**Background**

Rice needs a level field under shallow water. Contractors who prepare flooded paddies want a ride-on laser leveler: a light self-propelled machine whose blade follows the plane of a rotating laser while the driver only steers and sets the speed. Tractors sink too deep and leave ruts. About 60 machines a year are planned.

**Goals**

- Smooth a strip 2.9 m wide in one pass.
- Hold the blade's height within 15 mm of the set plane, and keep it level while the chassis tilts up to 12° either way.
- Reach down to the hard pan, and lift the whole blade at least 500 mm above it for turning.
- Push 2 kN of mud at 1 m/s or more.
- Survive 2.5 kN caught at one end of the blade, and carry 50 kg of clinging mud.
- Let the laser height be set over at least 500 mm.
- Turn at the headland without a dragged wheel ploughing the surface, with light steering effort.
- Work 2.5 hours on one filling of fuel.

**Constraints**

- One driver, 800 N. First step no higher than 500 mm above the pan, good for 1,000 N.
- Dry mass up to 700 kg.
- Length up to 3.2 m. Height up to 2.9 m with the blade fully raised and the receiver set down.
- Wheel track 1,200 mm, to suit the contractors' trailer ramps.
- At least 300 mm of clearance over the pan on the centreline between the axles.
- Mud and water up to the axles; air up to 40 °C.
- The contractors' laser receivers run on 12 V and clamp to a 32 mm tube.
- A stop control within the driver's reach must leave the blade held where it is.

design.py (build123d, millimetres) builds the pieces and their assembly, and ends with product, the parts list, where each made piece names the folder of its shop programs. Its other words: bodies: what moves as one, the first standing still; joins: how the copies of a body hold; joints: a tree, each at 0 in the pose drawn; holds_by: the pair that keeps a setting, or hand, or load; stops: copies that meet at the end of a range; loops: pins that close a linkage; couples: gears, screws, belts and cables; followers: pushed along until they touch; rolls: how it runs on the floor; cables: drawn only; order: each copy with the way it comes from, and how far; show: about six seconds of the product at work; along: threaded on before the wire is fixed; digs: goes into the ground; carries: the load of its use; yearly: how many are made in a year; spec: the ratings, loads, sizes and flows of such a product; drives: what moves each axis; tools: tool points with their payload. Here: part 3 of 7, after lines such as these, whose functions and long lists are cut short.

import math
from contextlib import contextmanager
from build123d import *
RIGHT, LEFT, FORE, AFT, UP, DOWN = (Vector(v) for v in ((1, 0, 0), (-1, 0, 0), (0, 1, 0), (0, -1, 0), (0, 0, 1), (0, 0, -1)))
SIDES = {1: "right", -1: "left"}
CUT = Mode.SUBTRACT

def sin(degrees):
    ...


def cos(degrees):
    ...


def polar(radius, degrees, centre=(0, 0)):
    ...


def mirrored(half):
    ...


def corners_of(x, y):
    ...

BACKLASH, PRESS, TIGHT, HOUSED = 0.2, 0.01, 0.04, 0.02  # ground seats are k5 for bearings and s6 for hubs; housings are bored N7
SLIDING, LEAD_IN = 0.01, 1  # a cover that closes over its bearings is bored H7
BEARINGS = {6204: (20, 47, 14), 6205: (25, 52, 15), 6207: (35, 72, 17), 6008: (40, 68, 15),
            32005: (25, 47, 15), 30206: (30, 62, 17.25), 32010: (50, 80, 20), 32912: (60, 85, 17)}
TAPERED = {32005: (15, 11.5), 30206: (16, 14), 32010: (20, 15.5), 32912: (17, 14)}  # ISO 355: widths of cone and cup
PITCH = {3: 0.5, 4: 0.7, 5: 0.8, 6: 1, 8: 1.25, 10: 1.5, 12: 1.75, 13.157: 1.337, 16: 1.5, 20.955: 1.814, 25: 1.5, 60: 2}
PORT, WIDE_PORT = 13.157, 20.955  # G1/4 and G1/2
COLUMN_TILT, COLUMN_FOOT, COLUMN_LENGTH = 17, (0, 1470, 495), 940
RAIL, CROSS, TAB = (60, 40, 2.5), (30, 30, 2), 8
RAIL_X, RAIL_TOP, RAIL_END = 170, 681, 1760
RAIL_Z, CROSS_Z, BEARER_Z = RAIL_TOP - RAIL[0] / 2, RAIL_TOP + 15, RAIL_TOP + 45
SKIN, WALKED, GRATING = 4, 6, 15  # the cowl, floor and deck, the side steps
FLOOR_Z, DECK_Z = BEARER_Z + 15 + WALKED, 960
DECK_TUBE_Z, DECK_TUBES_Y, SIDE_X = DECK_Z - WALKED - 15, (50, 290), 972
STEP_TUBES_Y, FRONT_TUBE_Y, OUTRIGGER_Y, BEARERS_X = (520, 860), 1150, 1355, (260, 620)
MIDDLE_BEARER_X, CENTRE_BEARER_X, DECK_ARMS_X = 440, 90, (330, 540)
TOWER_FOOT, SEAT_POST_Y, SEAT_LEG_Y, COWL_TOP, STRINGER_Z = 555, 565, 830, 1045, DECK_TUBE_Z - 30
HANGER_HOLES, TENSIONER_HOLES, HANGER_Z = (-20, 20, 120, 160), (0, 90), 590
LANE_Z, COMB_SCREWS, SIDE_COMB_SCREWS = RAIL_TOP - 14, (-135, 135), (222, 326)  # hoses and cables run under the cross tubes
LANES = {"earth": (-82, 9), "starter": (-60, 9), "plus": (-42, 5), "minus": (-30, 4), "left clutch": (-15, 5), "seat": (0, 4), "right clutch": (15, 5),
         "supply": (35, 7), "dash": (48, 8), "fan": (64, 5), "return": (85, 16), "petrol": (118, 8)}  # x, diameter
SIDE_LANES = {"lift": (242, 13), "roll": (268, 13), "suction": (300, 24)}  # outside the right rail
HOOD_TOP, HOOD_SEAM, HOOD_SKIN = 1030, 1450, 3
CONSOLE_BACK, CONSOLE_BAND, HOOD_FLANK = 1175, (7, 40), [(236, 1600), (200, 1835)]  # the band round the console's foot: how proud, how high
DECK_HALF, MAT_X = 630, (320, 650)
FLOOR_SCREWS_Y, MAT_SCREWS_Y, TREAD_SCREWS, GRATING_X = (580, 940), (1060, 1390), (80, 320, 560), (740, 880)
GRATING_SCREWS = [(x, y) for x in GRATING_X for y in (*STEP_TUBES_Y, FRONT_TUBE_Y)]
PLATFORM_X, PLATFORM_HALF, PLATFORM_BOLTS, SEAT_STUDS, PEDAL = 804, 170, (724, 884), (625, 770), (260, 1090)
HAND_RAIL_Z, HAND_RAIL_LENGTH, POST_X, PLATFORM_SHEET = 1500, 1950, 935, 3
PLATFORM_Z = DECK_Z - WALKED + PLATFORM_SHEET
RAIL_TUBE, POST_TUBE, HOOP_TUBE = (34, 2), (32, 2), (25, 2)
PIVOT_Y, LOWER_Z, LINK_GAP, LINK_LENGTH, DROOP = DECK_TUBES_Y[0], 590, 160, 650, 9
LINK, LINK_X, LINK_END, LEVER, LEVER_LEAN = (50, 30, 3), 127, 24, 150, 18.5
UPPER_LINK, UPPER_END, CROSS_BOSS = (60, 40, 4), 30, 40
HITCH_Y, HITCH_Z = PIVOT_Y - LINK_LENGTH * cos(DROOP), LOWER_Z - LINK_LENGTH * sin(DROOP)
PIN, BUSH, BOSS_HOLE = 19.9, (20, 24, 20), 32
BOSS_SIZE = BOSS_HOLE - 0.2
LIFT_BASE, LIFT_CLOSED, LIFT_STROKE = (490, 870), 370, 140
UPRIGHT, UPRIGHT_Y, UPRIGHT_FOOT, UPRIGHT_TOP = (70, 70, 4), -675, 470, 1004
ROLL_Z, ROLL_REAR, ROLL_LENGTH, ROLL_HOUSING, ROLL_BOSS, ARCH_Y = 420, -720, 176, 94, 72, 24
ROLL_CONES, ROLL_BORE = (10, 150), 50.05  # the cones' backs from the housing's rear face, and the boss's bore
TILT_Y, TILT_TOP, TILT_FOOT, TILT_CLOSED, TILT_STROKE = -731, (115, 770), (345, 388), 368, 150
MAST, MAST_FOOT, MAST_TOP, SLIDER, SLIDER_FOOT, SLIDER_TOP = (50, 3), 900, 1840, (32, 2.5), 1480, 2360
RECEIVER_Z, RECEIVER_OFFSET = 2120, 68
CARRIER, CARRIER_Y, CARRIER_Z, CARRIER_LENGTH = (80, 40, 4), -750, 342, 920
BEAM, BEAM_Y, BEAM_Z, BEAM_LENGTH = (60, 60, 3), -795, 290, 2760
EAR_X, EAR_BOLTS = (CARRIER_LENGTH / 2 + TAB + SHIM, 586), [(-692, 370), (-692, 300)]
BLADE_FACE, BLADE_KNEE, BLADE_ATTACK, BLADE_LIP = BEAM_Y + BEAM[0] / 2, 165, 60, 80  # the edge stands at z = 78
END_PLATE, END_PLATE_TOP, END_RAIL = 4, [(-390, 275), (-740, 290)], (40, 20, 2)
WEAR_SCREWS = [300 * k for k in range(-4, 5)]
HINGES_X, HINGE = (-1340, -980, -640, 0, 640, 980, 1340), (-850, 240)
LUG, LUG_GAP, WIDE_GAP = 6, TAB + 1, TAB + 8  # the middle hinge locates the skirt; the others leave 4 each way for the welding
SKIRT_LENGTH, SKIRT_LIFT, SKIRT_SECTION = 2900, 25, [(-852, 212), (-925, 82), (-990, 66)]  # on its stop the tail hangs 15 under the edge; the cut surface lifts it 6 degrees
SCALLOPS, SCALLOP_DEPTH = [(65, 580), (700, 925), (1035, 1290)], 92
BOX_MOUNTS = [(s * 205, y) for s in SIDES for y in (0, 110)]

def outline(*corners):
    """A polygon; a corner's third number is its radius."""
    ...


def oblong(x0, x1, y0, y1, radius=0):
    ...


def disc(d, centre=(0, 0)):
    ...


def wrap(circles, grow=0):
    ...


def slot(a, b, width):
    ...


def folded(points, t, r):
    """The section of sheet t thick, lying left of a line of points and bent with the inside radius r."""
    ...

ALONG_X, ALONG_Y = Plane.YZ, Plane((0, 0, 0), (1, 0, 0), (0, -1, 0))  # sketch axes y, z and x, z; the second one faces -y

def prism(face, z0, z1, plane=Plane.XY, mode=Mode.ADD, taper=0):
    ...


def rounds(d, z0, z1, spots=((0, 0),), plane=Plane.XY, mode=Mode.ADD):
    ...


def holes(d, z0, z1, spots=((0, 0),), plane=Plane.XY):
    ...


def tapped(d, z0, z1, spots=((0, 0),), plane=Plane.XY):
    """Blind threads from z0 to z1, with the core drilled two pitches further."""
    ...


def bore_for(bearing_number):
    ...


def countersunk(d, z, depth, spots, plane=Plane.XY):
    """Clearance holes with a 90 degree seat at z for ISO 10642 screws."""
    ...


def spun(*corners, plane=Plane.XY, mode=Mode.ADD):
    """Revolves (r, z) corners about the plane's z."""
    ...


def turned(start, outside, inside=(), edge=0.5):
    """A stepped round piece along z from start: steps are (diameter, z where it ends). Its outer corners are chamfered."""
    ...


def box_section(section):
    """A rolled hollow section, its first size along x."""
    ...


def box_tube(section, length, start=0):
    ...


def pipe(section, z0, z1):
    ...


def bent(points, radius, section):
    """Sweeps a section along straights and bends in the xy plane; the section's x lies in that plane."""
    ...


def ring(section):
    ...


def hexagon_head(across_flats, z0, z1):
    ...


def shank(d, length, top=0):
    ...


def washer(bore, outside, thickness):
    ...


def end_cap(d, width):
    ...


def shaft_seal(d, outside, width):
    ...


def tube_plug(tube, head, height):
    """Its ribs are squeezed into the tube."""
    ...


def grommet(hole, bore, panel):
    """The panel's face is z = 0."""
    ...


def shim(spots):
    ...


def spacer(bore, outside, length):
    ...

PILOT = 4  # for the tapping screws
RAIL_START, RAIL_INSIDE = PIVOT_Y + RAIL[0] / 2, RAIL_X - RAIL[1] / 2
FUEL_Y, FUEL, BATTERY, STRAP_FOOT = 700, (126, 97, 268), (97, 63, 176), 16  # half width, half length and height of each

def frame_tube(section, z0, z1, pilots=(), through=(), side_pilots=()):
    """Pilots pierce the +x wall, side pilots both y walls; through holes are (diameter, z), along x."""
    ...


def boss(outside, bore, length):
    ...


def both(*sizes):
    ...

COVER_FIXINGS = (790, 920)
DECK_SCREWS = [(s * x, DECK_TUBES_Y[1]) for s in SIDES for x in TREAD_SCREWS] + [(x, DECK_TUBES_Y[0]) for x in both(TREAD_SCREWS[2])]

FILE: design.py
def make_front_floor_tube():
    return frame_tube(CROSS, -905, 905, both(*GRATING_X), side_pilots=SIDE_COMB_SCREWS)


def make_outrigger():
    return frame_tube(CROSS, RAIL_INSIDE, 860)


def make_step_ledger():
    """Under the grating's front end"""
    return frame_tube(CROSS, MIDDLE_BEARER_X - 15, 870)


def make_inner_bearer():
    return frame_tube(CROSS, 490, 1480, [*FLOOR_SCREWS_Y, PEDAL[1] - 48, PEDAL[1] + 48, *[y for _, y in FILLER_SCREWS]])


def make_middle_bearer():
    return frame_tube(CROSS, 490, 1480)


def make_centre_bearer():
    return frame_tube(CROSS, STEP_TUBES_Y[1] - 12, CLEAT_SCREWS_Y[-1] + 12, CLEAT_SCREWS_Y)


def make_outer_bearer():
    return frame_tube(CROSS, 490, 1440, [*FLOOR_SCREWS_Y, *MAT_SCREWS_Y])


def rail_tab(bolts):
    with BuildPart() as part:
        prism(oblong(bolts[0] - 18, bolts[-1] + 18, -18, 80, 6), 0, TAB)
        holes(13, 0, TAB, [(y, 0) for y in bolts])
    return part.part


def make_hanger_tab():
    return rail_tab(HANGER_HOLES)


def make_tensioner_tab():
    return rail_tab(TENSIONER_HOLES)


def tray(load, half_width, lip):
    """Its two lips keep the load from sliding"""
    half = load[1] + 2.2
    with BuildPart() as part:
        prism(folded([(-half, lip), (-half, 0), (half, 0), (half, lip)], 2, 2), -half_width, half_width, ALONG_X)
        holes(PILOT, 0, 2, [(x, 0) for x in both(load[0] + STRAP_FOOT)])
    return part.part


def make_battery_tray():
    return tray(BATTERY, BATTERY[0] + 35, 40)


def make_tank_tray():
    return tray(FUEL, RAIL_X + 12, 22)


def comb(lanes, screws):
    """Screwed to a cross tube's side, so that the tube closes its slots; sketched in x and z"""
    with BuildPart() as part:
        prism(oblong(screws[0] - 12, screws[1] + 12, LANE_Z - 22, CROSS_Z + 12, 6), 0, 8)
        for x, d in lanes.values():
            prism(slot((x, LANE_Z), (x, CROSS_Z + 30), d + 1.5), 0, 8, mode=CUT)
        holes(5.5, 0, 8, [(x, CROSS_Z) for x in screws])
    return part.part


def make_hose_comb():
    return comb(LANES, COMB_SCREWS)


def make_side_comb():
    return comb(SIDE_LANES, SIDE_COMB_SCREWS)


CONTROLS_X, CONTROL_Y, CABLE_HOLE = 128, 1330, 1375
CONTROL_SCREWS = [(x, CONTROL_Y + y) for x in both(CONTROLS_X) for y in both(48)]
CONSOLE_SCREWS, HOOD_SCREWS = ([(x, HOOD_SEAM + y) for x in both(118)] for y in (-24, 24))
HOOP_Y, HOOP_SHEET, CLINCH_HOLE = (1272, 1490), 3, 8.7


def make_hood_hoop():
    """Stands on the rails under console and hood, and carries both hand controls; its legs straddle the outriggers"""
    top, half = HOOD_TOP - HOOD_SKIN - RAIL_TOP, RAIL_X - 5
    with BuildPart() as part:
        prism(folded([(half, 0), (half, top), (-half, top), (-half, 0)], HOOP_SHEET, 24), -HOOP_Y[1], -HOOP_Y[0], ALONG_Y)
        prism(oblong(-98, 98, HOOP_Y[0] - 20, 1412, 12), top - HOOP_SHEET, top, mode=CUT)
        prism(oblong(OUTRIGGER_Y - 22, 1420, -30, 230, 25), -half, half, ALONG_X, CUT)
        holes(CLINCH_HOLE, top - HOOP_SHEET, top, CONSOLE_SCREWS + HOOD_SCREWS + [(x, CONTROL_Y) for x in both(CONTROLS_X)])
        holes(5.5, top - HOOP_SHEET, top, CONTROL_SCREWS)
    return part.part


SHELL_DRAFT, HOOD_CLEAT, CONSOLE_CLEAT, CLEAT_SCREW_Z, CLEAT_FEET = 5, 4, 3, 22, (-22, -40)
SHELL_WALL = Plane((0, 0, 0), FORE, (cos(SHELL_DRAFT), 0, sin(SHELL_DRAFT)))  # the outside of console or hood, from its foot; x points out
FLANK_WAY = (Vector(HOOD_FLANK[1]) - Vector(HOOD_FLANK[0])).normalized()
FLANK_CLEAT = Vector(HOOD_FLANK[0]) + FLANK_WAY * 52
HOOD_CLEATS = {s: Plane((s * FLANK_CLEAT.X, FLANK_CLEAT.Y), (s * FLANK_WAY.Y, -FLANK_WAY.X), UP).location for s in SIDES}
CONSOLE_CLEATS = [Plane((x, CONSOLE_BACK - CONSOLE_BAND[0]), AFT, UP).location for x in both(CENTRE_BEARER_X)]
CLEAT_SCREWS_Y = [CONSOLE_BACK - CONSOLE_BAND[0] - x for x in CLEAT_FEET]


def cleat(t, drop, foot):
    """Lies inside a shell's wall, with a clinch nut for its screw; its foot lies a drop below the shell's"""
    def wall(z):
        return -(HOOD_SKIN + z * sin(SHELL_DRAFT)) / cos(SHELL_DRAFT), z

    prism(folded([(-foot, -drop), wall(-drop), wall(CLEAT_SCREW_Z + 11)], t, t), -18, 18, ALONG_Y)
    holes(CLINCH_HOLE, -HOOD_SKIN - t, 0, [(0, CLEAT_SCREW_Z)], SHELL_WALL)


def make_hood_cleat():
    with BuildPart() as part:
        cleat(HOOD_CLEAT, FLOOR_Z - RAIL_TOP, 66)
    return part.part


def make_console_cleat():
    with BuildPart() as part:
        cleat(CONSOLE_CLEAT, 0, 50)
        holes(5.5, 0, CONSOLE_CLEAT, [(x, 0) for x in CLEAT_FEET])
    return part.part


# ---------------------------------------------------------------- steps and hand rail

STEP_BAND, STEP_Z = (3, 45), RAIL_TOP + 22.5
STEP_LINE = [(700, 485), (SIDE_X + 1.5, 485), (SIDE_X + 1.5, 895), (890, OUTRIGGER_Y - 16.5), (700, OUTRIGGER_Y - 16.5)]
SIDE_LINE = [(DECK_TUBES_Y[0] - 25, DECK_TUBE_Z), (STEP_TUBES_Y[0], DECK_TUBE_Z), (STEP_TUBES_Y[0], CROSS_Z + 15)]
FOOT_TUBE, FOOT_Z_LOW = (20, 2), 425
FOOT_LINE = [(STEP_TUBES_Y[1], RAIL_TOP), (STEP_TUBES_Y[1], FOOT_Z_LOW), (650, FOOT_Z_LOW), (STEP_TUBES_Y[0], 610), (STEP_TUBES_Y[0], RAIL_TOP)]
INNER_HOOP = [(POST_X, 1240), (660, 1240), (660, PLATFORM_Z)]
SIDE_HOOP = [(DECK_TUBES_Y[0], 1290), (DECK_TUBES_Y[1], 1290), (DECK_TUBES_Y[1], PLATFORM_Z)]
RACK_X, RACK_TOP, MARKER_Y = 780, 1075, 1085


def make_step_band():
    with BuildPart() as part:
        bent(STEP_LINE, 15, oblong(*both(-STEP_BAND[0] / 2), *both(-STEP_BAND[1] / 2)))
    return part.part


def make_side_tube():
    with BuildPart() as part:
        bent(SIDE_LINE, 90, box_section(CROSS))
    return part.part


def make_foot_hoop():
    with BuildPart() as part:
        bent(FOOT_LINE, 40, ring(FOOT_TUBE))
    return part.part


def make_foot_plate():
    with BuildPart() as part:
        prism(oblong(-32, 32, -72, 72, 10), 0, 3)
        holes(12, 0, 3, [(x, 32 * k) for x in both(18) for k in (-1.5, -0.5, 0.5, 1.5)])
    return part.part


def make_rack_post():
    return frame_tube(CROSS, CROSS_Z + 15, RACK_TOP)


def make_rack_head():
    with BuildPart() as part:
        prism(outline((-22, -100, 8), (22, -100, 8), (22, -40, 6), (50, -30, 8), (50, 30, 8), (22, 40, 6), (22, 100, 8), (-22, 100, 8), (-22, 40, 6), (-50, 30, 8), (-50, -30, 8), (-22, -40, 6)), 0, TAB)
        holes(11, 0, TAB, [(0, 80), (0, 0), (0, -80)])
    return part.part


MARKER_TUBE = (22, 2)


def make_marker_arm():
    with BuildPart() as part:
        pipe(MARKER_TUBE, 0, 110)
        holes(8.2, -11, 11, [(0, 35)], ALONG_X)
    return part.part


def make_marker_rod():
    with BuildPart() as part:
        rounds(8, -480, 18)
    return part.part


def make_platform():
    """Its underside is z = 0, its middle x = 0; the rear flange has an ear at each end."""
    rear, half, t = DECK_TUBES_Y[0] - 30, PLATFORM_HALF, PLATFORM_SHEET
    with BuildPart() as part:
        prism(folded([(rear + t, -52), (rear + t, 0), (DECK_TUBES_Y[1] + 25, 0)], t, 3), -half, half, ALONG_X)
        prism(outline((-half + 50, -60), (half - 50, -60), (half - 66, -32, 8), (-half + 66, -32, 8)), -rear - 5, -rear + 5, ALONG_Y, CUT)
        holes(7, -rear - 5, -rear + 5, [(30 * k, -18) for k in range(-4, 5)], ALONG_Y)
        holes(11, -rear - 5, -rear + 5, [(x, -36) for x in both(half - 20)], ALONG_Y)
        holes(9, 0, t, [(x - PLATFORM_X, y) for x in PLATFORM_BOLTS for y in DECK_TUBES_Y])
    return part.part


def make_platform_cheek():
    """The platform's outer flange, which deepens to the rear ear; sketched in y and z."""
    rear, front = DECK_TUBES_Y[0] - 30, DECK_TUBES_Y[1] + 25
    with BuildPart() as part:
        prism(outline((rear, 0, 6), (rear, -55, 6), (rear + 70, -55, 12), (rear + 90, -38, 12), (front, -22, 6), (front, 0, 2)), 0, PLATFORM_SHEET)
    return part.part


def make_rail_post():
    with BuildPart() as part:
        pipe(POST_TUBE, PLATFORM_Z, HAND_RAIL_Z - 6)
        holes(RAIL_TUBE[0], -30, 30, [(0, HAND_RAIL_Z)], ALONG_X)
    return part.part


def make_cross_rail():
    with BuildPart() as part:
        pipe(RAIL_TUBE, -HAND_RAIL_LENGTH / 2, HAND_RAIL_LENGTH / 2)
    return part.part


def hoop_line(line):
    """The hoop starts inside its post's outline, where it is coped."""
    (x, z), (corner, _) = line[:2]
    return [(x + math.copysign(9, corner - x), z), *line[1:]]


def hoop(line):
    with BuildPart() as part:
        bent(hoop_line(line), 55, ring(HOOP_TUBE))
        holes(POST_TUBE[0], -line[0][1] - 30, -line[0][1] + 30, [(line[0][0], 0)], ALONG_Y)
    return part.part


def make_inner_hoop():
    return hoop(INNER_HOOP)


def make_side_hoop():
    return hoop(SIDE_HOOP)


def make_tube_cap():
    return tube_plug(RAIL_TUBE, RAIL_TUBE[0], 4)


def make_marker_cap():
    return tube_plug(MARKER_TUBE, MARKER_TUBE[0], 3)


def make_floor_grommet():
    return grommet(24, 18, WALKED)


def make_console_grommet():
    return grommet(36, 30, HOOD_SKIN)


# ---------------------------------------------------------------- floor, deck and covers; formed shells have their rim at z = 0

def dome(corners, height, draft, edge, inset=0, below=0):
    """A drafted body on a plan of (x, y, radius) corners, with a rounded top edge; inset gives its inside."""
    plan = outline(*corners)
    grow = below * math.tan(math.radians(draft)) - inset / cos(draft)
    with BuildPart() as part:
        prism(Face(plan.outer_wire().offset_2d(grow)) if grow else plan, -below, height - inset, taper=draft)
        fillet(part.edges().group_by(Axis.Z)[-1], edge - inset)
    return part.part


def shell_of(form, skin):
    add(form())
    add(form(skin, 1), mode=CUT)


FLOOR_HEIGHT, DECK_HEIGHT, COWL_HEIGHT, HOOD_HEIGHT = 32, 45, COWL_TOP - DECK_Z, HOOD_TOP - FLOOR_Z
PEDAL_CRANK, PEDAL_WIRES = 32, (-41, -49)  # the crank's length, and where its wires hang beside the pedal: to the brake, to the hydrostatic unit
BRAKE_CABLE_HOLE = (PEDAL[0] + sum(PEDAL_WIRES) / 2, PEDAL[1] - PEDAL_CRANK + 2)
SOCKET, SOCKET_FOOT, SOCKET_SEAT, SOCKET_SCREWS = 40, BEARER_Z - 15, 10, [(0, 50), (0, 75)]  # for the switch box's post
SWITCH_POST = (BEARERS_X[0] + 15 + SOCKET / 2, 1260)
FLOOR_CUTS = [(-195, 195, 440, 846), (-195, 195, HOOP_Y[0] - 6, 1560)]
DECK_CUTS = [(x - 20, x + 20, y - 18, y + 18) for x in both(DECK_HALF - 8) for y in DECK_TUBES_Y] + [(x - 18, x + 18, 425, 470) for x in both(RAIL_X)]


def floor_form(inset=0, below=0):
    return dome(mirrored([(692, 462, 30), (692, 1400, 60), (590, 1530, 60)]), FLOOR_HEIGHT, 5, 14, inset, below)


def deck_form(inset=0, below=0):
    return dome(mirrored([(DECK_HALF, -35, 45), (DECK_HALF, 452, 45)]), DECK_HEIGHT, 5, 12, inset, below)


def cowl_form(inset=0, below=0):
    return dome(mirrored([(252, 345, 60), (252, 874, 60)]), COWL_HEIGHT, 8, 35, inset, below)


def make_floor():
    with BuildPart() as part:
        shell_of(floor_form, WALKED)
        for cut in FLOOR_CUTS:
            prism(oblong(*cut, 10), 0, FLOOR_HEIGHT, mode=CUT)
        holes(5.5, 0, FLOOR_HEIGHT, [(x, y) for x in both(*BEARERS_X) for y in FLOOR_SCREWS_Y] + [(x, y) for x in both(BEARERS_X[1]) for y in MAT_SCREWS_Y])
        holes(5.5, 0, FLOOR_HEIGHT, [(PEDAL[0], PEDAL[1] + y) for y in both(48)] + FILLER_SCREWS)
        holes(5.5, 0, FLOOR_HEIGHT, [(x, y) for x in both(CENTRE_BEARER_X) for y in CLEAT_SCREWS_Y])
        holes(24, 0, FLOOR_HEIGHT, [BRAKE_CABLE_HOLE])
        holes(SOCKET + 4, 0, FLOOR_HEIGHT, [SWITCH_POST])
        holes(5.5, 0, FLOOR_HEIGHT, [(x, y) for x in both(MAT_X[0] + 30) for y in MAT_SCREWS_Y])
    return part.part


def make_deck():
    with BuildPart() as part:
        shell_of(deck_form, WALKED)
        for cut in DECK_CUTS:
            prism(oblong(*cut, 7), 0, DECK_HEIGHT - WALKED, mode=CUT)
        holes(5.5, 0, DECK_HEIGHT, DECK_SCREWS)
        holes(10, DECK_HEIGHT - WALKED, DECK_HEIGHT, BOX_MOUNTS)
    return part.part


SEAT_HOLES = [(x, y) for x in both(RAIL_X) for y in SEAT_STUDS]


def make_seat_cowl():
    with BuildPart() as part:
        shell_of(cowl_form, SKIN)
        holes(10, COWL_HEIGHT - 6, COWL_HEIGHT, [*SEAT_HOLES, SEAT_WIRE])
    return part.part


FILLER, SEAT_WIRE, COVER_SIDE = (FUEL_Y - 46, 920), (0, 790), 240
FILLER_HOSE, FILLER_HOLE, FILLER_REACH, FILLER_RISE, FILLER_LUG = (52, 4), 60, 175, 90, (42, 10)
FILLER_STAY_X, FILLER_LUG_Z = FUEL[0] + FILLER_REACH + FILLER_LUG[0], FILLER[1] + FILLER_RISE + FILLER_LUG[1]
FILLER_SCREWS = [(BEARERS_X[0], FILLER[0] + y) for y in both(42)]


def make_tank_cover():
    """Closes the step from floor to deck, and the bay under the seat."""
    front, back = SEAT_LEG_Y + 15, 456
    with BuildPart() as part:
        prism(folded(mirrored([(-625, back), (-COVER_SIDE, back), (-COVER_SIDE, front)]), 1, 20), FLOOR_Z + 1, DECK_Z - 1)
        holes(5.5, -front - 5, -front + 5, [(x, z) for x in both(RAIL_X) for z in COVER_FIXINGS], ALONG_Y)
        holes(FILLER_HOLE, COVER_SIDE - 5, COVER_SIDE + 5, [FILLER], ALONG_X)
    return part.part


def bonnet(plan, side, inset=0, below=0):
    """Console and hood: a drafted plan cut to a side view, with the shoulders rounded."""
    grow = (below * sin(SHELL_DRAFT) - inset) / cos(SHELL_DRAFT)
    with BuildPart() as part:
        prism(Face(outline(*plan).outer_wire().offset_2d(grow)) if grow else outline(*plan), -below, HOOD_HEIGHT + 20, taper=SHELL_DRAFT)
        prism(Face(outline(*side).outer_wire().offset_2d(-inset)) if inset else outline(*side), -300, 300, ALONG_X, Mode.INTERSECT)
        roof = [f for f in part.faces() if f.normal_at().Z > 0.2]
        fillet([e for f in roof for e in f.edges() if sum(e in g.edges() for g in roof) == 1], 36 - inset)
    return part.part


CONSOLE_PLAN = mirrored([(215, CONSOLE_BACK, 90), (236, 1400, 300), (236, 1600, 70)])


def console_form(inset=0, below=0):
    proud, height = CONSOLE_BAND
    foot = Face(outline(*CONSOLE_PLAN).outer_wire().offset_2d(proud + (below * sin(SHELL_DRAFT) - inset) / cos(SHELL_DRAFT)))
    with BuildPart() as part:
        prism(foot, -below, height - inset, taper=SHELL_DRAFT)
        fillet(part.edges().group_by(Axis.Z)[-1], 6 - inset)
        add(bonnet(CONSOLE_PLAN, [(1100, -100), (1700, -100), (1700, HOOD_HEIGHT), (1100, HOOD_HEIGHT)], inset, below))
    return part.part


def hood_form(inset=0, below=0):
    return bonnet(mirrored([(236, 1350, 70), (*HOOD_FLANK[0], 400), (*HOOD_FLANK[1], 110)]), [(1250, -100), (1950, -100), (1950, 95), (1620, HOOD_HEIGHT, 260), (1250, HOOD_HEIGHT)], inset, below)


def column_y(z):
    return COLUMN_FOOT[1] - (z - COLUMN_FOOT[2]) * math.tan(math.radians(COLUMN_TILT))


POD_SCREWS = [(x, y) for x in both(62) for y in (1262, 1400)]


def cleat_holes(places):
    for place in places:
        holes(7, -HOOD_SKIN - 1, 1, [(0, CLEAT_SCREW_Z)], Plane(place * SHELL_WALL.location))


def make_console():
    with BuildPart() as part:
        shell_of(console_form, HOOD_SKIN)
        split(bisect_by=Plane((0, HOOD_SEAM - 1, 0), z_dir=AFT))
        roof = (HOOD_HEIGHT - 6, HOOD_HEIGHT)
        holes(48, *roof, [(0, round(column_y(HOOD_TOP)))])
        holes(36, *roof, [(0, CABLE_HOLE)])
        holes(5.5, *roof, POD_SCREWS + CONTROL_SCREWS)
        holes(7, *roof, CONSOLE_SCREWS)
        cleat_holes(CONSOLE_CLEATS)
        holes(10, *roof, [(x, CONTROL_Y) for x in both(CONTROLS_X)])
    return part.part


def make_hood():
    """Lifts off for the daily check, once four knobs are undone."""
    with BuildPart() as part:
        shell_of(hood_form, HOOD_SKIN)
        split(bisect_by=Plane((0, HOOD_SEAM + 1, 0), z_dir=FORE))
        holes(7, HOOD_HEIGHT - 6, HOOD_HEIGHT, HOOD_SCREWS)
        cleat_holes(HOOD_CLEATS.values())
        holes(20, -1900, -1790, [(28 * k, z) for k in range(-3, 4) for z in (40, 70, 100)], ALONG_Y)  # cooling air
    return part.part


POD_HEIGHT, SWITCH_DEPTH, LAMP_DEPTH, BUTTON_DEPTH = 125, 27, 17, 45
KEY_SWITCH = (50, 1300)
# The switch box stands beside the wheel, in the driver's sight and under his right hand; spots from its post
SWITCH_Z, SWITCH_HEIGHT, SWITCH_PLAN = 1205, 85, [(-55, -65, 20), (105, -65, 20), (105, 65, 20), (-55, 65, 20)]
SWITCHES, LAMPS, STOP_BUTTON = [(x, -30) for x in (-22, 25, 72)], [(x, 25) for x in (-22, 0, 22)], (64, 22)
SWITCH_SCREWS = [(x, y) for x in (-25, 75) for y in both(53)]


def make_dash_pod():
    """Holds the key switch, beside the column."""
    plan = mirrored([(92, 1205, 50), (92, 1438, 50)])
    with BuildPart() as part:
        add(dome(plan, POD_HEIGHT, 6, 18))
        add(dome(plan, POD_HEIGHT, 6, 18, 3, 1), mode=CUT)
        for x, y in POD_SCREWS:
            prism(slot((x, y), (x * 1.33, y), 12), 0, 24)
            prism(oblong(x * 1.1 - 4, x * 1.1 + 4, y - 2, y + 2), 24, POD_HEIGHT - 6)
        holes(PILOT, 0, 20, POD_SCREWS)
        roof = (POD_HEIGHT - 4, POD_HEIGHT)
        holes(48, *roof, [(0, round(column_y(HOOD_TOP + POD_HEIGHT)))])
        holes(22.5, *roof, [KEY_SWITCH])
    return part.part


def make_switch_box():
    with BuildPart() as part:
        add(dome(SWITCH_PLAN, SWITCH_HEIGHT, 3, 10))
        add(dome(SWITCH_PLAN, SWITCH_HEIGHT, 3, 10, 3, 1), mode=CUT)
        for x, y in SWITCH_SCREWS:
            prism(slot((x, y), (x, y * 1.08), 12), 0, 24)
        holes(PILOT, 0, 20, SWITCH_SCREWS)
        roof = (SWITCH_HEIGHT - 4, SWITCH_HEIGHT)
        holes(12.4, *roof, SWITCHES + LAMPS)
        holes(22.5, *roof, [STOP_BUTTON])
    return part.part


def make_switch_plate():
    with BuildPart() as part:
        prism(outline(*SWITCH_PLAN), 0, 3)
        holes(HOOP_TUBE[0] - 2 * HOOP_TUBE[1], 0, 3)
        holes(5.5, 0, 3, SWITCH_SCREWS)
    return part.part

def make_switch_post():
    with BuildPart() as part:
        pipe(HOOP_TUBE, SOCKET_FOOT + SOCKET_SEAT, SWITCH_Z - 3)
    return part.part


def make_post_socket():
    with BuildPart() as part:
        turned(0, [(SOCKET, 88)], [(HOOP_TUBE[0] - 2 * HOOP_TUBE[1], SOCKET_SEAT), (HOOP_TUBE[0] + 0.3, 88)], LEAD_IN)
        holes(8, 0, SOCKET, SOCKET_SCREWS, ALONG_X)
    return part.part


def tread(plan, screws, cells):
    """A blue tread with a diamond pattern of openings."""
    with BuildPart() as part:
        prism(plan, 0, 3)
        free = [c for c in cells if all(math.dist(c, s) > 34 for s in screws)]
        add([Solid.extrude(outline((x - 24, y), (x, y - 15), (x + 24, y), (x, y + 15)), (0, 0, 3)) for x, y in free], mode=CUT)
        holes(5.5, 0, 3, screws)
    return part.part


def make_deck_tread():
    return tread(oblong(30, 595, 150, 338, 12), [(x, DECK_TUBES_Y[1]) for x in TREAD_SCREWS], [(72 + 80 * i, 182 + 42 * k) for i in range(7) for k in range(4)])


def make_floor_mat():
    return tread(outline((MAT_X[0], 1000, 15), (MAT_X[1], 1000, 15), (MAT_X[1], 1410, 30), (590, 1480, 30), (MAT_X[0], 1480, 15)), [(x, y) for x in (MAT_X[0] + 30, BEARERS_X[1]) for y in MAT_SCREWS_Y],
                 [(MAT_X[0] + 45 + 80 * i, 1035 + 62 * k) for i in range(4) for k in range(7)])


def make_step_grating():
    """Its bars follow the outer edge."""
    (x0, y0), (x1, _), (_, kink), (x2, y1) = STEP_LINE[:4]
    plan = outline((x0, y0 + 4, 5), (x1 - 36, y0 + 4, 3), (x1 - 36, y0 + 54, 3), (x1 - 4, y0 + 54, 3), (x1 - 4, kink, 20), (x2 - 3, y1 - 4, 14), (x0, y1 - 4, 5))

    def edge(y):
        return x1 - 4 - max(y - kink, 0) * (x1 - x2) / (y1 - kink)

    rows = [(548, 638), (648, 738), (748, 838), (882, 958), (968, 1044), (1054, 1130), (1170, 1240), (1250, 1320)]
    with BuildPart() as part:
        prism(plan, 0, GRATING)
        add([Solid.extrude(outline(*[(x0 + 14 + (edge(y) - x0 - 14) * k / 7 + wide * ((edge(y) - x0 - 14) / 7 - 16), y) for wide, y in ((0, a), (1, a), (1, b), (0, b))]), (0, 0, GRATING))
             for a, b in rows for k in range(7)], mode=CUT)
        holes(5.5, 0, GRATING, GRATING_SCREWS)
    return part.part


def make_seat():
    """z = 0 lies on the cowl."""
    back = [(30, 205, 455, 150), (110, 215, 432, 110), (200, 212, 412, 70), (290, 200, 396, 35), (335, 182, 390, 18), (358, 140, 392, 6)]  # z, half width, y, how far the wings reach
    with BuildPart() as part:
        prism(oblong(-190, 190, 480, 800, 30), 0, 22)
        add(dome(mirrored([(215, 460, 70), (222, 850, 90)]), 75, 4, 34).moved(Location((0, 0, 22))))
        sections = []
        for z, half, y, wing in back:
            thick = min(60, 20 + wing * 1.2)
            loop = [(0, y), (0.7 * half, y + 0.15 * wing), (half, y + wing + thick / 2), (0.85 * half, y + wing + thick), (0.55 * half, y + 0.2 * wing + thick), (0, y + thick)]
            loop += [(-x, y) for x, y in loop[-2:0:-1]]
            sections.append(Wire([Edge.make_spline([Vector(x, y, z) for x, y in loop], periodic=True, parameters=list(range(len(loop) + 1)))]))
        add(Solid.make_loft(sections))
        rounds(8, -48, 0, SEAT_HOLES)
    return part.part


BATTERY_POSTS = [(72, -36), (72, 36)]


def make_battery():
    x, y, height = BATTERY
    with BuildPart() as part:
        prism(oblong(-x, x, -y, y, 6), 0, height)
        fillet(part.edges().filter_by(Plane.XY), 3)
        rounds(15, height, height + 18, BATTERY_POSTS)
    return part.part


def make_fuel_tank():
    """It fills to the crown of its spigot, 11 L: three hours' work."""
    x, y, height = FUEL
    spigot = [(FILLER[0] - FUEL_Y, FILLER[1] - RAIL_TOP - 2)]
    with BuildPart() as part:
        prism(oblong(-x, x, -y, y, 20), 0, height)
        fillet(part.edges().filter_by(Plane.XY), 5)
        rounds(44, 0, x + 26, spigot, ALONG_X)
        prism(oblong(4 - x, x - 4, 4 - y, y - 4, 16), 4, height - 4, mode=CUT)
        holes(38, 0, x + 26, spigot, ALONG_X)
    return part.part


def make_filler_neck():
    """From the tank's wall to an upright mouth beside the seat, 60 above the tank's roof, with a clip at each end; y is up"""
    d, wall = FILLER_HOSE
    with BuildPart() as part:
        bent([(2, 0), (FILLER_REACH, 0), (FILLER_REACH, FILLER_RISE)], 60, ring(FILLER_HOSE))
        for clip in ((8, 20, [(0, 0)], ALONG_X), (6 - FILLER_RISE, 18 - FILLER_RISE, [(FILLER_REACH, 0)], ALONG_Y)):
            rounds(d + 4, *clip)
            holes(d - 2 * wall, *clip)
    return part.part


def make_filler_mouth():
    """z = 0 is the hose's end. Its cap is drawn in one with it"""
    (d, wall), (lug_x, lug_z) = FILLER_HOSE, FILLER_LUG
    with BuildPart() as part:
        turned(-24, [(d - 2 * wall, 0), (d, 24), (66, 44)], [(40, 38), (0, 44)], 1)
        rounds(18, d / 2 - 4, lug_x, [(0, lug_z)], ALONG_X)
        holes(8, lug_x - 14, lug_x, [(0, lug_z)], ALONG_X)
    return part.part


def make_filler_grommet():
    return grommet(FILLER_HOLE, FILLER_HOSE[0], 1)


def make_filler_stay():
    """Holds the filler's mouth, and keeps boots off its hose"""
    x, y, top = FILLER_STAY_X + 3, FILLER[0], FILLER_LUG_Z + 12
    with BuildPart() as part:
        prism(folded([(BEARERS_X[0] - 12, FLOOR_Z), (x, FLOOR_Z), (x, top)], 3, 3), -y - 52, 52 - y, ALONG_Y)
        for s in SIDES:
            prism(outline((y + s * 52, FLOOR_Z + 40), (y + s * 52, top), (y + s * 14, top)), x - 3, x, ALONG_X, CUT)
        holes(9, x - 3, x, [(y, FILLER_LUG_Z)], ALONG_X)
        holes(5.5, FLOOR_Z, FLOOR_Z + 3, FILLER_SCREWS)
    return part.part


def strap_line(load):
    return mirrored([(load[0] + STRAP_FOOT + 11, 1), (load[0] + 1, 1), (load[0] + 1, load[2] + 1)])


def strap(load):
    with BuildPart() as part:
        bent(strap_line(load), 4, oblong(-1, 1, -15, 15))
        holes(5.5, -2, 0, [(x, 0) for x in both(load[0] + STRAP_FOOT)], ALONG_Y)
    return part.part


def make_battery_strap():
    return strap(BATTERY)


def make_tank_strap():
    return strap(FUEL)


# ---------------------------------------------------------------- driver's controls

CONTROL, PEDAL_UNIT = "single-lever cable control with friction brake", "twin-cable brake pedal with return spring, parking latch and start switch"
CONTROL_AXIS, CONTROL_THROW = 32, 25


def control_housing(low, high):
    """Houses a drum about x, with a window that stops its arm at the two angles."""
    def flank(angle, side):
        return [Vector(side * 10, r).rotate(Axis.Z, angle) + Vector(0, CONTROL_AXIS) for r in (10, 50)]

    window = flank(low, 1) + flank(high, -1)[::-1]
    with BuildPart() as part:
        prism(outline((-34, 0), (34, 0), (34, CONTROL_AXIS + 32, 30), (-34, CONTROL_AXIS + 32, 30)), -18, 18, ALONG_X)
        prism(oblong(-14, 14, -57, 57, 6), 0, 6)
        holes(48.2, -10.1, 10.1, [(0, CONTROL_AXIS)], ALONG_X)
        prism(outline(*[(p.X, p.Y) for p in window]), -10.1, 10.1, ALONG_X, CUT)
        holes(5.5, 0, 6, [(0, 48), (0, -48)])
    return part.part


def control_drum():
    rounds(48, -10, 10, plane=ALONG_X)
    prism(oblong(-10, 10, -10, 10), 0, 56)


def make_control_housing():
    return control_housing(-CONTROL_THROW, CONTROL_THROW)


def make_control_hub():
    with BuildPart() as part:
        control_drum()
        holes(12, 38, 56)
    return part.part


SPEED_LEVER, THROTTLE_LEVER = [(0, 0), (0, 110), (175, 255)], [(0, 0), (0, 55), (50, 110)]
LEVER_ROD, LEVER_BEND, LEVER_THREAD = 12, 40, 32


def lever(line):
    with BuildPart() as part:
        bent(line, LEVER_BEND, disc(LEVER_ROD))
    return part.part


def make_speed_lever():
    return lever(SPEED_LEVER)


def make_throttle_lever():
    return lever(THROTTLE_LEVER)


def rod_threads(line):
    ends = [(Vector(line[0]), Vector(line[1])), (Vector(line[-1]), Vector(line[-2]))]
    return [{"male": True, "d": LEVER_ROD, "pitch": PITCH[LEVER_ROD], "from": tuple(a), "to": tuple(a + (b - a).normalized() * LEVER_THREAD)} for a, b in ends]


def make_speed_grip():
    with BuildPart() as part:
        spun((0, -24), (12, -24), (19, 30, 40), (16, 60, 12), (0, 60))
        holes(12, -24, 0)
    return part.part


def make_ball_knob():
    with BuildPart() as part:
        Sphere(25)
        split(bisect_by=Plane.XY.offset(-21))
        holes(12, -21, 0)
    return part.part


PEDAL_EYE, SHEATH_STOP = polar(PEDAL_CRANK, 180 + CONTROL_THROW / 2), (4, 9)


def make_pedal_housing():
    """A shelf under the pedal's crank stops both sheaths"""
    with BuildPart() as part:
        add(control_housing(-CONTROL_THROW, 0))
        prism(oblong(PEDAL_WIRES[1] - 9, -16, -PEDAL_CRANK - 9, 0, 4), *SHEATH_STOP)
        holes(6.5, *SHEATH_STOP, [(x, -PEDAL_CRANK) for x in PEDAL_WIRES])
        holes(16.1, -18, 0, [(0, CONTROL_AXIS)], ALONG_X)
    return part.part


def make_pedal():
    """Its crank lifts both wires 14."""
    crank = (PEDAL_WIRES[1] - 4, PEDAL_WIRES[0] + 4)
    with BuildPart() as part:
        control_drum()
        prism(outline((-8, 56), (8, 56), (-22, 130), (-36, 124)), -10, 10, ALONG_X)
        prism(outline((-58, 100, 3), (-50, 92, 3), (0, 142, 3), (-8, 150, 3)), -10, 70, ALONG_X)
        rounds(16, crank[0], 0, plane=ALONG_X)
        prism(wrap([(0, 0, 12), (*PEDAL_EYE, 5)]), *crank, ALONG_X)
    return part.part


def panel_part(neck, bezel, depth):
    """What a panel switch has in and under its panel, whose face is z = 0."""
    turned(-depth, [(neck - 1.5, -9), (neck, 0), (bezel, 3)])


def panel_nut(d, across_flats):
    with BuildPart() as part:
        hexagon_head(across_flats, 0, 3)
        holes(d, 0, 3)
    return part.part


def make_panel_nut_m12():
    return panel_nut(12, 16)


def make_panel_nut_m22():
    return panel_nut(22, 26)


def make_toggle_switch():
    with BuildPart() as part:
        panel_part(12, 17, SWITCH_DEPTH)
        spun((0, 3), (2, 3), (3, 24, 2), (0, 24))
    return part.part


def make_grade_lamp():
    with BuildPart() as part:
        panel_part(12, 17, LAMP_DEPTH)
    return part.part


def make_key_switch():
    with BuildPart() as part:
        panel_part(22, 28, BUTTON_DEPTH)
        prism(oblong(-11, 11, 3, 28, 4), -1.5, 1.5, ALONG_X)
    return part.part


def make_stop_button():
    with BuildPart() as part:
        panel_part(22, 28, BUTTON_DEPTH)
        spun((0, 3), (9, 3), (9, 12), (17, 12), (17, 22, 6), (0, 24))
    return part.part


# ---------------------------------------------------------------- lift linkage; a link runs along z from its frame pivot

def make_link():
    with BuildPart() as part:
        box_tube(LINK, LINK_LENGTH + 2 * LINK_END, -LINK_END)
        holes(BOSS_HOLE, -20, 20, [(0, 0), (0, LINK_LENGTH)], ALONG_Y)
    return part.part


def make_upper_link():
    """It takes the whole lifting moment in bending."""
    with BuildPart() as part:
        box_tube(UPPER_LINK, LINK_LENGTH + 2 * UPPER_END, -UPPER_END)
        holes(CROSS_BOSS + 0.4, -25, 25, plane=ALONG_Y)
        holes(BOSS_HOLE, -25, 25, [(0, LINK_LENGTH)], ALONG_Y)
    return part.part


LOWER_BOSS, TOWER_GAP, HITCH_CHEEK = 37, RAIL_X - 24, UPRIGHT[0] / 2


def make_link_boss():
    return boss(BOSS_SIZE, BUSH[1], LOWER_BOSS)


def make_rocker_tube():
    """Long boss of the upper link; bushed at both ends."""
    length = 2 * TOWER_GAP - 1
    with BuildPart() as part:
        turned(-length / 2, [(CROSS_BOSS, length / 2)], [(BUSH[1], BUSH[2] - length / 2), (22, length / 2 - BUSH[2]), (BUSH[1], length / 2)])
    return part.part


def make_top_boss():
    return boss(BOSS_SIZE, BUSH[1], UPRIGHT[0] - 1)


def make_lift_lever():
    """x runs along the link, y square to it."""
    tip = polar(LEVER, 90 - LEVER_LEAN + DROOP)
    with BuildPart() as part:
        prism(wrap([(0, 0, 34), (160, 4, 16), (*tip, 19)]), 0, TAB)
        holes(CROSS_BOSS + 0.4, 0, TAB)
        holes(20, 0, TAB, [tip])
    return part.part


def pivot_pin(grip):
    """Hardened and ground, with a washer and a spring pin at each end of what it grips."""
    with BuildPart() as part:
        turned(-grip / 2 - 14, [(PIN, grip / 2 + 14)], edge=1.5)
        holes(5, -10, 10, [(0, z) for z in both(grip / 2 + 5.7)], ALONG_X)
    return part.part


GRIPS = {"Tower pin": 2 * TOWER_GAP + 96, "Hitch pin": 2 * LINK_X + LOWER_BOSS, "Link pin": UPRIGHT[0] + 2 * TAB, "Lift pin": UPPER_LINK[1] + 2 * TAB, "Tilt pin": 26 + 2 * TAB}


def make_tower_pin():
    return pivot_pin(GRIPS["Tower pin"])


def make_hitch_pin():
    return pivot_pin(GRIPS["Hitch pin"])


def make_link_pin():
    return pivot_pin(GRIPS["Link pin"])


def make_lift_pin():
    return pivot_pin(GRIPS["Lift pin"])


def make_tilt_pin():
    return pivot_pin(GRIPS["Tilt pin"])


def cylinder_eye(width):
    rounds(38, -width / 2, width / 2, plane=ALONG_X)
    holes(20, -width, width, plane=ALONG_X)


def barrel_room(closed, stroke, bore, rod):
    """The bore, whose ends stop the piston, and the gland."""
    end = closed - 42
    holes(bore, end - 22 - stroke - PISTON, end - 22)
    holes(rod + 0.1, end - 22, end)


def piston_rod(stroke, bore, rod, width):
    """Its eye is the origin, and it runs toward -z."""
    with BuildPart() as part:
        rounds(rod, -64 - stroke, -14)
        rounds(bore - 0.1, -64 - stroke - PISTON, -64 - stroke)
        cylinder_eye(width)
    return part.part


PISTON = 30
LIFT_CYLINDER = "double-acting hydraulic cylinder 50/25 x 140, 21 MPa, bushed eyes 20 mm, G1/4"
TILT_CYLINDER = "double-acting tie-rod hydraulic cylinder 32/18 x 150, 16 MPa, spherical eyes 20 mm, G1/4"
LIFT_PORTS, TILT_PORTS = [(0, 108), (0, LIFT_CLOSED - 56)], [(0, 112), (0, TILT_CLOSED - 56)]


def make_lift_barrel():
    with BuildPart() as part:
        prism(oblong(-14, 14, -14, 14), 0, 60)
        cylinder_eye(UPPER_LINK[1] - 1)
        turned(56, [(60, LIFT_CLOSED - 42)], edge=2)
        rounds(24, 20, 42, LIFT_PORTS, ALONG_X)
        holes(PORT, 30, 42, LIFT_PORTS, ALONG_X)
        barrel_room(LIFT_CLOSED, LIFT_STROKE, 50, 25)
    return part.part


def make_lift_rod():
    return piston_rod(LIFT_STROKE, 50, 25, UPPER_LINK[1] - 1)


def make_tilt_barrel():
    end = TILT_CLOSED - 42
    with BuildPart() as part:
        prism(oblong(-12, 12, -14, 14), 0, 98)
        cylinder_eye(25)
        rounds(42, 96, end)
        for z in (96, end - 30):
            prism(oblong(-29, 29, -29, 29, 4), z, z + 30)
        rounds(8, 88, end + 8, corners_of(20.5, 20.5))  # tie rods
        for z in (89, end):
            rounds(14, z, z + 7, corners_of(20.5, 20.5))
        holes(PORT, 18, 29, TILT_PORTS, ALONG_Y)
        barrel_room(TILT_CLOSED, TILT_STROKE, 32, 18)
    return part.part


def make_tilt_rod():
    return piston_rod(TILT_STROKE, 32, 18, 25)


# ---------------------------------------------------------------- hitch upright and mast

UPRIGHT_BACK, HITCH_FOOT = UPRIGHT_Y - UPRIGHT[0] / 2, 12


def make_upright():
    return frame_tube(UPRIGHT, UPRIGHT_FOOT, UPRIGHT_TOP)


def make_hitch_plate():
    """The lower pivot is the origin; x is forward."""
    back = UPRIGHT_Y - HITCH_Y
    with BuildPart() as part:
        prism(outline((back, -HITCH_FOOT, 5), (-36, -HITCH_FOOT), (-16, -31, 20), (31, -31, 28), (31, LINK_GAP + 24, 22), (-20, LINK_GAP + 24, 20), (back, LINK_GAP + 45, 5)), 0, TAB)
        holes(CROSS_BOSS + 0.4, 0, TAB)
        holes(20, 0, TAB, [(0, LINK_GAP)])
    return part.part


def make_hitch_tube():
    return boss(CROSS_BOSS, 20, 2 * LINK_X - LOWER_BOSS - 1)


def make_roll_cheek():
    with BuildPart() as part:
        prism(wrap([(0, 0, ROLL_HOUSING / 2 + 8), (34, 60, 12), (18, 140, 8), (-18, 140, 8), (-34, 60, 12)]), 0, TAB)
        holes(ROLL_HOUSING + 0.4, 0, TAB)
    return part.part


def make_front_cheek():
    """Its shoulders and tongue are welded to both hitch plates."""
    under, half = HITCH_Z - HITCH_FOOT - ROLL_Z, HITCH_CHEEK - 0.1
    with BuildPart() as part:
        prism(outline(*mirrored([(60, -60, 50), (60, under, 6), (half, under), (half, 140, 8)])), 0, TAB)
        holes(ROLL_HOUSING + 0.4, 0, TAB)
    return part.part


def make_roll_housing():
    """z runs forward from its rear face. Its two 32010, packed with grease, carry 27 kN of 88 kN static when 2.5 kN catch the blade's end"""
    seat, width = bore_for(32010), BEARINGS[32010][2]
    with BuildPart() as part:
        turned(0, [(ROLL_HOUSING, ROLL_LENGTH)], [(seat, ROLL_CONES[0] + width), (72, ROLL_CONES[1] - width), (seat, ROLL_LENGTH)], LEAD_IN)
    return part.part


def make_roll_cap():
    return end_cap(80, 10)


def make_roll_seal():
    return shaft_seal(65, 80, 8)


def make_roll_washer():
    return washer(13, 60, 6)


def make_roll_shaft():
    end = ROLL_CONES[1] - 0.5
    with BuildPart() as part:
        turned(-74, [(60, -66), (50 + PRESS, end)])
        tapped(12, end, end - 24)
    return part.part


def make_roll_spacer():
    """Faced to set the bearings' preload."""
    return spacer(50, 58, ROLL_CONES[1] - ROLL_CONES[0] - 2 * TAPERED[32010][0])


def make_tilt_ear():
    """On the upright's back; sketched in x and z."""
    with BuildPart() as part:
        prism(wrap([(-20, 740, 8), (*TILT_TOP, 24), (22, 930, 8), (-20, 930, 8)]), 0, TAB)
        holes(20, 0, TAB, [TILT_TOP])
    return part.part


def make_tilt_strap():
    with BuildPart() as part:
        prism(wrap([(20, 780, 28), (*TILT_TOP, 24), (20, 820, 28)]), 0, TAB)
        holes(20, 0, TAB, [TILT_TOP])
    return part.part


def make_ear_block():
    return frame_tube(RAIL, 0, 26)


def make_mast_foot():
    with BuildPart() as part:
        prism(oblong(*both(-42), *both(-42), 10), 0, 6)
        holes(MAST[0] + 0.4, 0, 6)
    return part.part


def make_mast():
    with BuildPart() as part:
        pipe(MAST, MAST_FOOT, MAST_TOP)
    return part.part


def make_mast_collar():
    """z = 0 sits on the mast's end."""
    with BuildPart() as part:
        turned(-24, [(66, 28)], [(MAST[0] + 0.3, 0), (SLIDER[0] + 0.3, 28)], 1)
        holes(8, 0, 40, [(0, 14), (0, -12)], ALONG_X)
    return part.part


def make_clamp_screw():
    with BuildPart() as part:
        shank(8, 25)
        turned(0, [(14, 12)])
        prism(oblong(-17, 17, 5, 20, 5), -2.5, 2.5, ALONG_X)
    return part.part


def make_mast_slider():
    with BuildPart() as part:
        pipe(SLIDER, SLIDER_FOOT, SLIDER_TOP)
        holes(5, -20, 20, [(0, SLIDER_FOOT + 15)], ALONG_X)
    return part.part


def make_slider_guide():
    """Runs in the mast and stops against the collar"""
    with BuildPart() as part:
        turned(0, [(MAST[0] - 2 * MAST[1] - 0.5, 30)], [(SLIDER[0] + 0.1, 30)])
        holes(5, -25, 25, [(0, 15)], ALONG_X)
    return part.part


def make_guide_pin():
    with BuildPart() as part:
        turned(-20, [(5, 20)], [(3, 20)], 0.4)
    return part.part


def make_mast_cap():
    return tube_plug(SLIDER, 56, 6)


RECEIVER, RECEIVER_HEIGHT = "laser receiver, 360 degree window 180 mm high, 12 V 0.2 A, with two tube clamps 32 mm", 232
RECEIVER_BODY = outline((-38, 24, 22), (38, 24, 22), (38, RECEIVER_OFFSET), (-38, RECEIVER_OFFSET))
RECEIVER_WINDOW = outline((-38, RECEIVER_OFFSET), (38, RECEIVER_OFFSET), (38, RECEIVER_OFFSET + 44, 26), (-38, RECEIVER_OFFSET + 44, 26))
RECEIVER_SCREWS = [(-26, 15), (-26, RECEIVER_HEIGHT - 11)]


def make_receiver_body():
    """The mast's axis is the origin."""
    with BuildPart() as part:
        prism(RECEIVER_BODY, 26, RECEIVER_HEIGHT - 18)
    return part.part


def make_receiver_window():
    with BuildPart() as part:
        prism(RECEIVER_WINDOW, 26, RECEIVER_HEIGHT - 18)
    return part.part


def make_receiver_frame():
    with BuildPart() as part:
        for z0, z1 in ((0, 30), (RECEIVER_HEIGHT - 22, RECEIVER_HEIGHT)):
            prism(oblong(-41, 41, 21, RECEIVER_OFFSET + 47, 24), z0, z1)
            prism(slot((0, 0), (0, 30), 44), z0 + 2, z1 - 2)
            prism(oblong(-10, 10, -33, 0, 2), z0 + 2, z1 - 2)
        prism(oblong(-12, 12, 18, 24), 10, RECEIVER_HEIGHT - 10)
        prism(oblong(-9, 9, RECEIVER_OFFSET + 44, RECEIVER_OFFSET + 66, 3), 10, RECEIVER_HEIGHT - 10)  # grade display, toward the driver
        rounds(22, -28, 0, [(0, RECEIVER_OFFSET)])  # plug
        holes(SLIDER[0], 0, RECEIVER_HEIGHT)
        prism(oblong(-1, 1, -40, 0), 0, RECEIVER_HEIGHT, mode=CUT)
        holes(5.5, 0, 10, RECEIVER_SCREWS, ALONG_X)
        holes(5, -10, 0, RECEIVER_SCREWS, ALONG_X)
        for seat in (RECEIVER_BODY, RECEIVER_WINDOW):
            prism(seat, 26, RECEIVER_HEIGHT - 18, mode=CUT)
    return part.part


# ---------------------------------------------------------------- carrier, blade and skirt

CARRIER_TOP, SENSOR_X = CARRIER_Z + CARRIER[1] / 2, -250


def make_carrier():
    with BuildPart() as part:
        box_tube(CARRIER, CARRIER_LENGTH, -CARRIER_LENGTH / 2)
        holes(4, -CARRIER[1], 0, [(0, SENSOR_X + x) for x in both(40)], ALONG_Y)
    return part.part


def make_roll_arch():
    foot = CARRIER_TOP - ROLL_Z
    with BuildPart() as part:
        prism(wrap([(0, 0, 72), (-105, foot - 20, 10), (105, foot - 20, 10)]), 0, TAB)
        split(bisect_by=Plane((0, foot, 0), z_dir=FORE))
        holes(ROLL_BOSS + 0.4, 0, TAB)
    return part.part


def make_roll_boss():
    with BuildPart() as part:
        turned(-66, [(ROLL_BOSS, -1), (65, ROLL_CONES[0])], [(ROLL_BORE, ROLL_CONES[0])], LEAD_IN)
    return part.part


def make_rod_lug():
    foot = CARRIER_TOP - TILT_FOOT[1]
    with BuildPart() as part:
        prism(outline((-40, foot), (40, foot), (16, 22, 16), (-16, 22, 16)), 0, TAB)
        holes(20, 0, TAB)
    return part.part


def make_carrier_end():
    """Sketched in y and z."""
    with BuildPart() as part:
        prism(outline((-796, 322, 1), (-760, 322), (-715, 278, 8), (-670, 278, 16), (-670, 392, 16), (-715, 392, 10), (-796, 368, 4)), 0, TAB)
        holes(13, 0, TAB, EAR_BOLTS)
    return part.part


def make_blade_ear():
    top, face = BEAM_Z + BEAM[1] / 2, BLADE_FACE + 3
    with BuildPart() as part:
        prism(outline((-815, top), (face, top), (face, 250), (-670, 278, 16), (-670, 392, 16), (-730, 392, 16)), 0, TAB)
        holes(13, 0, TAB, EAR_BOLTS)
    return part.part


def make_ear_shim():
    return shim(EAR_BOLTS)


def make_ear_stay():
    with BuildPart() as part:
        pipe(POST_TUBE, EAR_X[0] + TAB, EAR_X[1])
    return part.part


def make_beam():
    return frame_tube(BEAM, -BEAM_LENGTH / 2, BEAM_LENGTH / 2)


BLADE_EDGE = polar(BLADE_LIP, -BLADE_ATTACK, (BLADE_FACE, BLADE_KNEE))
LIP = Plane((0, *BLADE_EDGE), RIGHT, (0, sin(BLADE_ATTACK), cos(BLADE_ATTACK)))  # the lip's back, with its z toward the mud
WEAR_ROW, WEAR_BEVEL, WEAR_LAND = -22, 35, 2


def make_blade_plate():
    with BuildPart() as part:
        prism(folded([(BLADE_FACE, BEAM_Z + 18), (BLADE_FACE, BLADE_KNEE), BLADE_EDGE], 3, 6), -BEAM_LENGTH / 2, BEAM_LENGTH / 2, ALONG_X)
        holes(9, 0, 3, [(x, WEAR_ROW) for x in WEAR_SCREWS], LIP)
    return part.part


def make_wear_strip():
    """Its edge is bevelled"""
    with BuildPart() as part:
        prism(outline((-45, 0), (22, 0), (22, WEAR_LAND), (22 - (TAB - WEAR_LAND) / math.tan(math.radians(WEAR_BEVEL)), TAB), (-45, TAB)), -BEAM_LENGTH / 2 + 10, BEAM_LENGTH / 2 - 10, ALONG_X)
        countersunk(8, TAB, TAB, [(x, WEAR_ROW) for x in WEAR_SCREWS])
    return part.part


def make_blade_rib():
    """Backs the plate under the beam and carries a skirt hinge; sketched in y and z."""
    under, back = BEAM_Z - BEAM[1] / 2, BEAM_Y - BEAM[0] / 2
    with BuildPart() as part:
        prism(outline((BLADE_FACE, under), (back, under), (back, BEAM_Z + 10), (HINGE[0] - 20, HINGE[1] + 18, 14), (HINGE[0] - 20, HINGE[1] - 16, 14), *SKIRT_SEAT, (BLADE_FACE, BLADE_KNEE + 8)), 0, TAB)
        holes(17.3, 0, TAB, [HINGE])
    return part.part


def make_hinge_sleeve():
    """The hinge bolt clamps the lugs on it, and it turns in the rib"""
    return boss(17, 12.2, LUG_GAP)


def make_wide_sleeve():
    return boss(17, 12.2, WIDE_GAP)


def make_end_plate():
    nose, root = END_PLATE_TOP
    with BuildPart() as part:
        prism(outline((-832, 255, 6), (-770, 80, 10), (nose[0], 110, 20), (*nose, 10), (*root, 20), (-760, 326, 6), (-832, 326, 6)), 0, END_PLATE)
    return part.part


def make_end_rail():
    """Stiffens an end plate's top edge, from its nose back across the beam's end: 1 kN sideways on the nose gives 135 MPa."""
    return frame_tube(END_RAIL, 10, 436)


SKIRT_TOP, SKIRT_KNEE = Vector(SKIRT_SECTION[0]), Vector(SKIRT_SECTION[1])
SKIRT_DOWN = (SKIRT_KNEE - SKIRT_TOP).normalized()
SKIRT_FACE = Plane((0, *SKIRT_SECTION[0]), LEFT, (0, SKIRT_DOWN.Y, -SKIRT_DOWN.X))  # its upper face, with y down the slope
SKIRT_UNDER = SKIRT_TOP + UP.cross(SKIRT_DOWN) * 2.5
SKIRT_SEAT = [(-842, 218), tuple(SKIRT_UNDER + SKIRT_DOWN * 2)[:2], tuple(SKIRT_UNDER + SKIRT_DOWN * 45)[:2]]  # the skirt rests here


def make_skirt():
    with BuildPart() as part:
        prism(folded(SKIRT_SECTION, 2.5, 20), -SKIRT_LENGTH / 2, SKIRT_LENGTH / 2, ALONG_X)
        for s in SIDES:
            for x0, x1 in SCALLOPS:
                prism(outline((s * x0, -10), (s * x1, -10), (s * x1, SCALLOP_DEPTH, 85), (s * x0, SCALLOP_DEPTH, 85)), -5, 5, SKIRT_FACE, CUT)
    return part.part
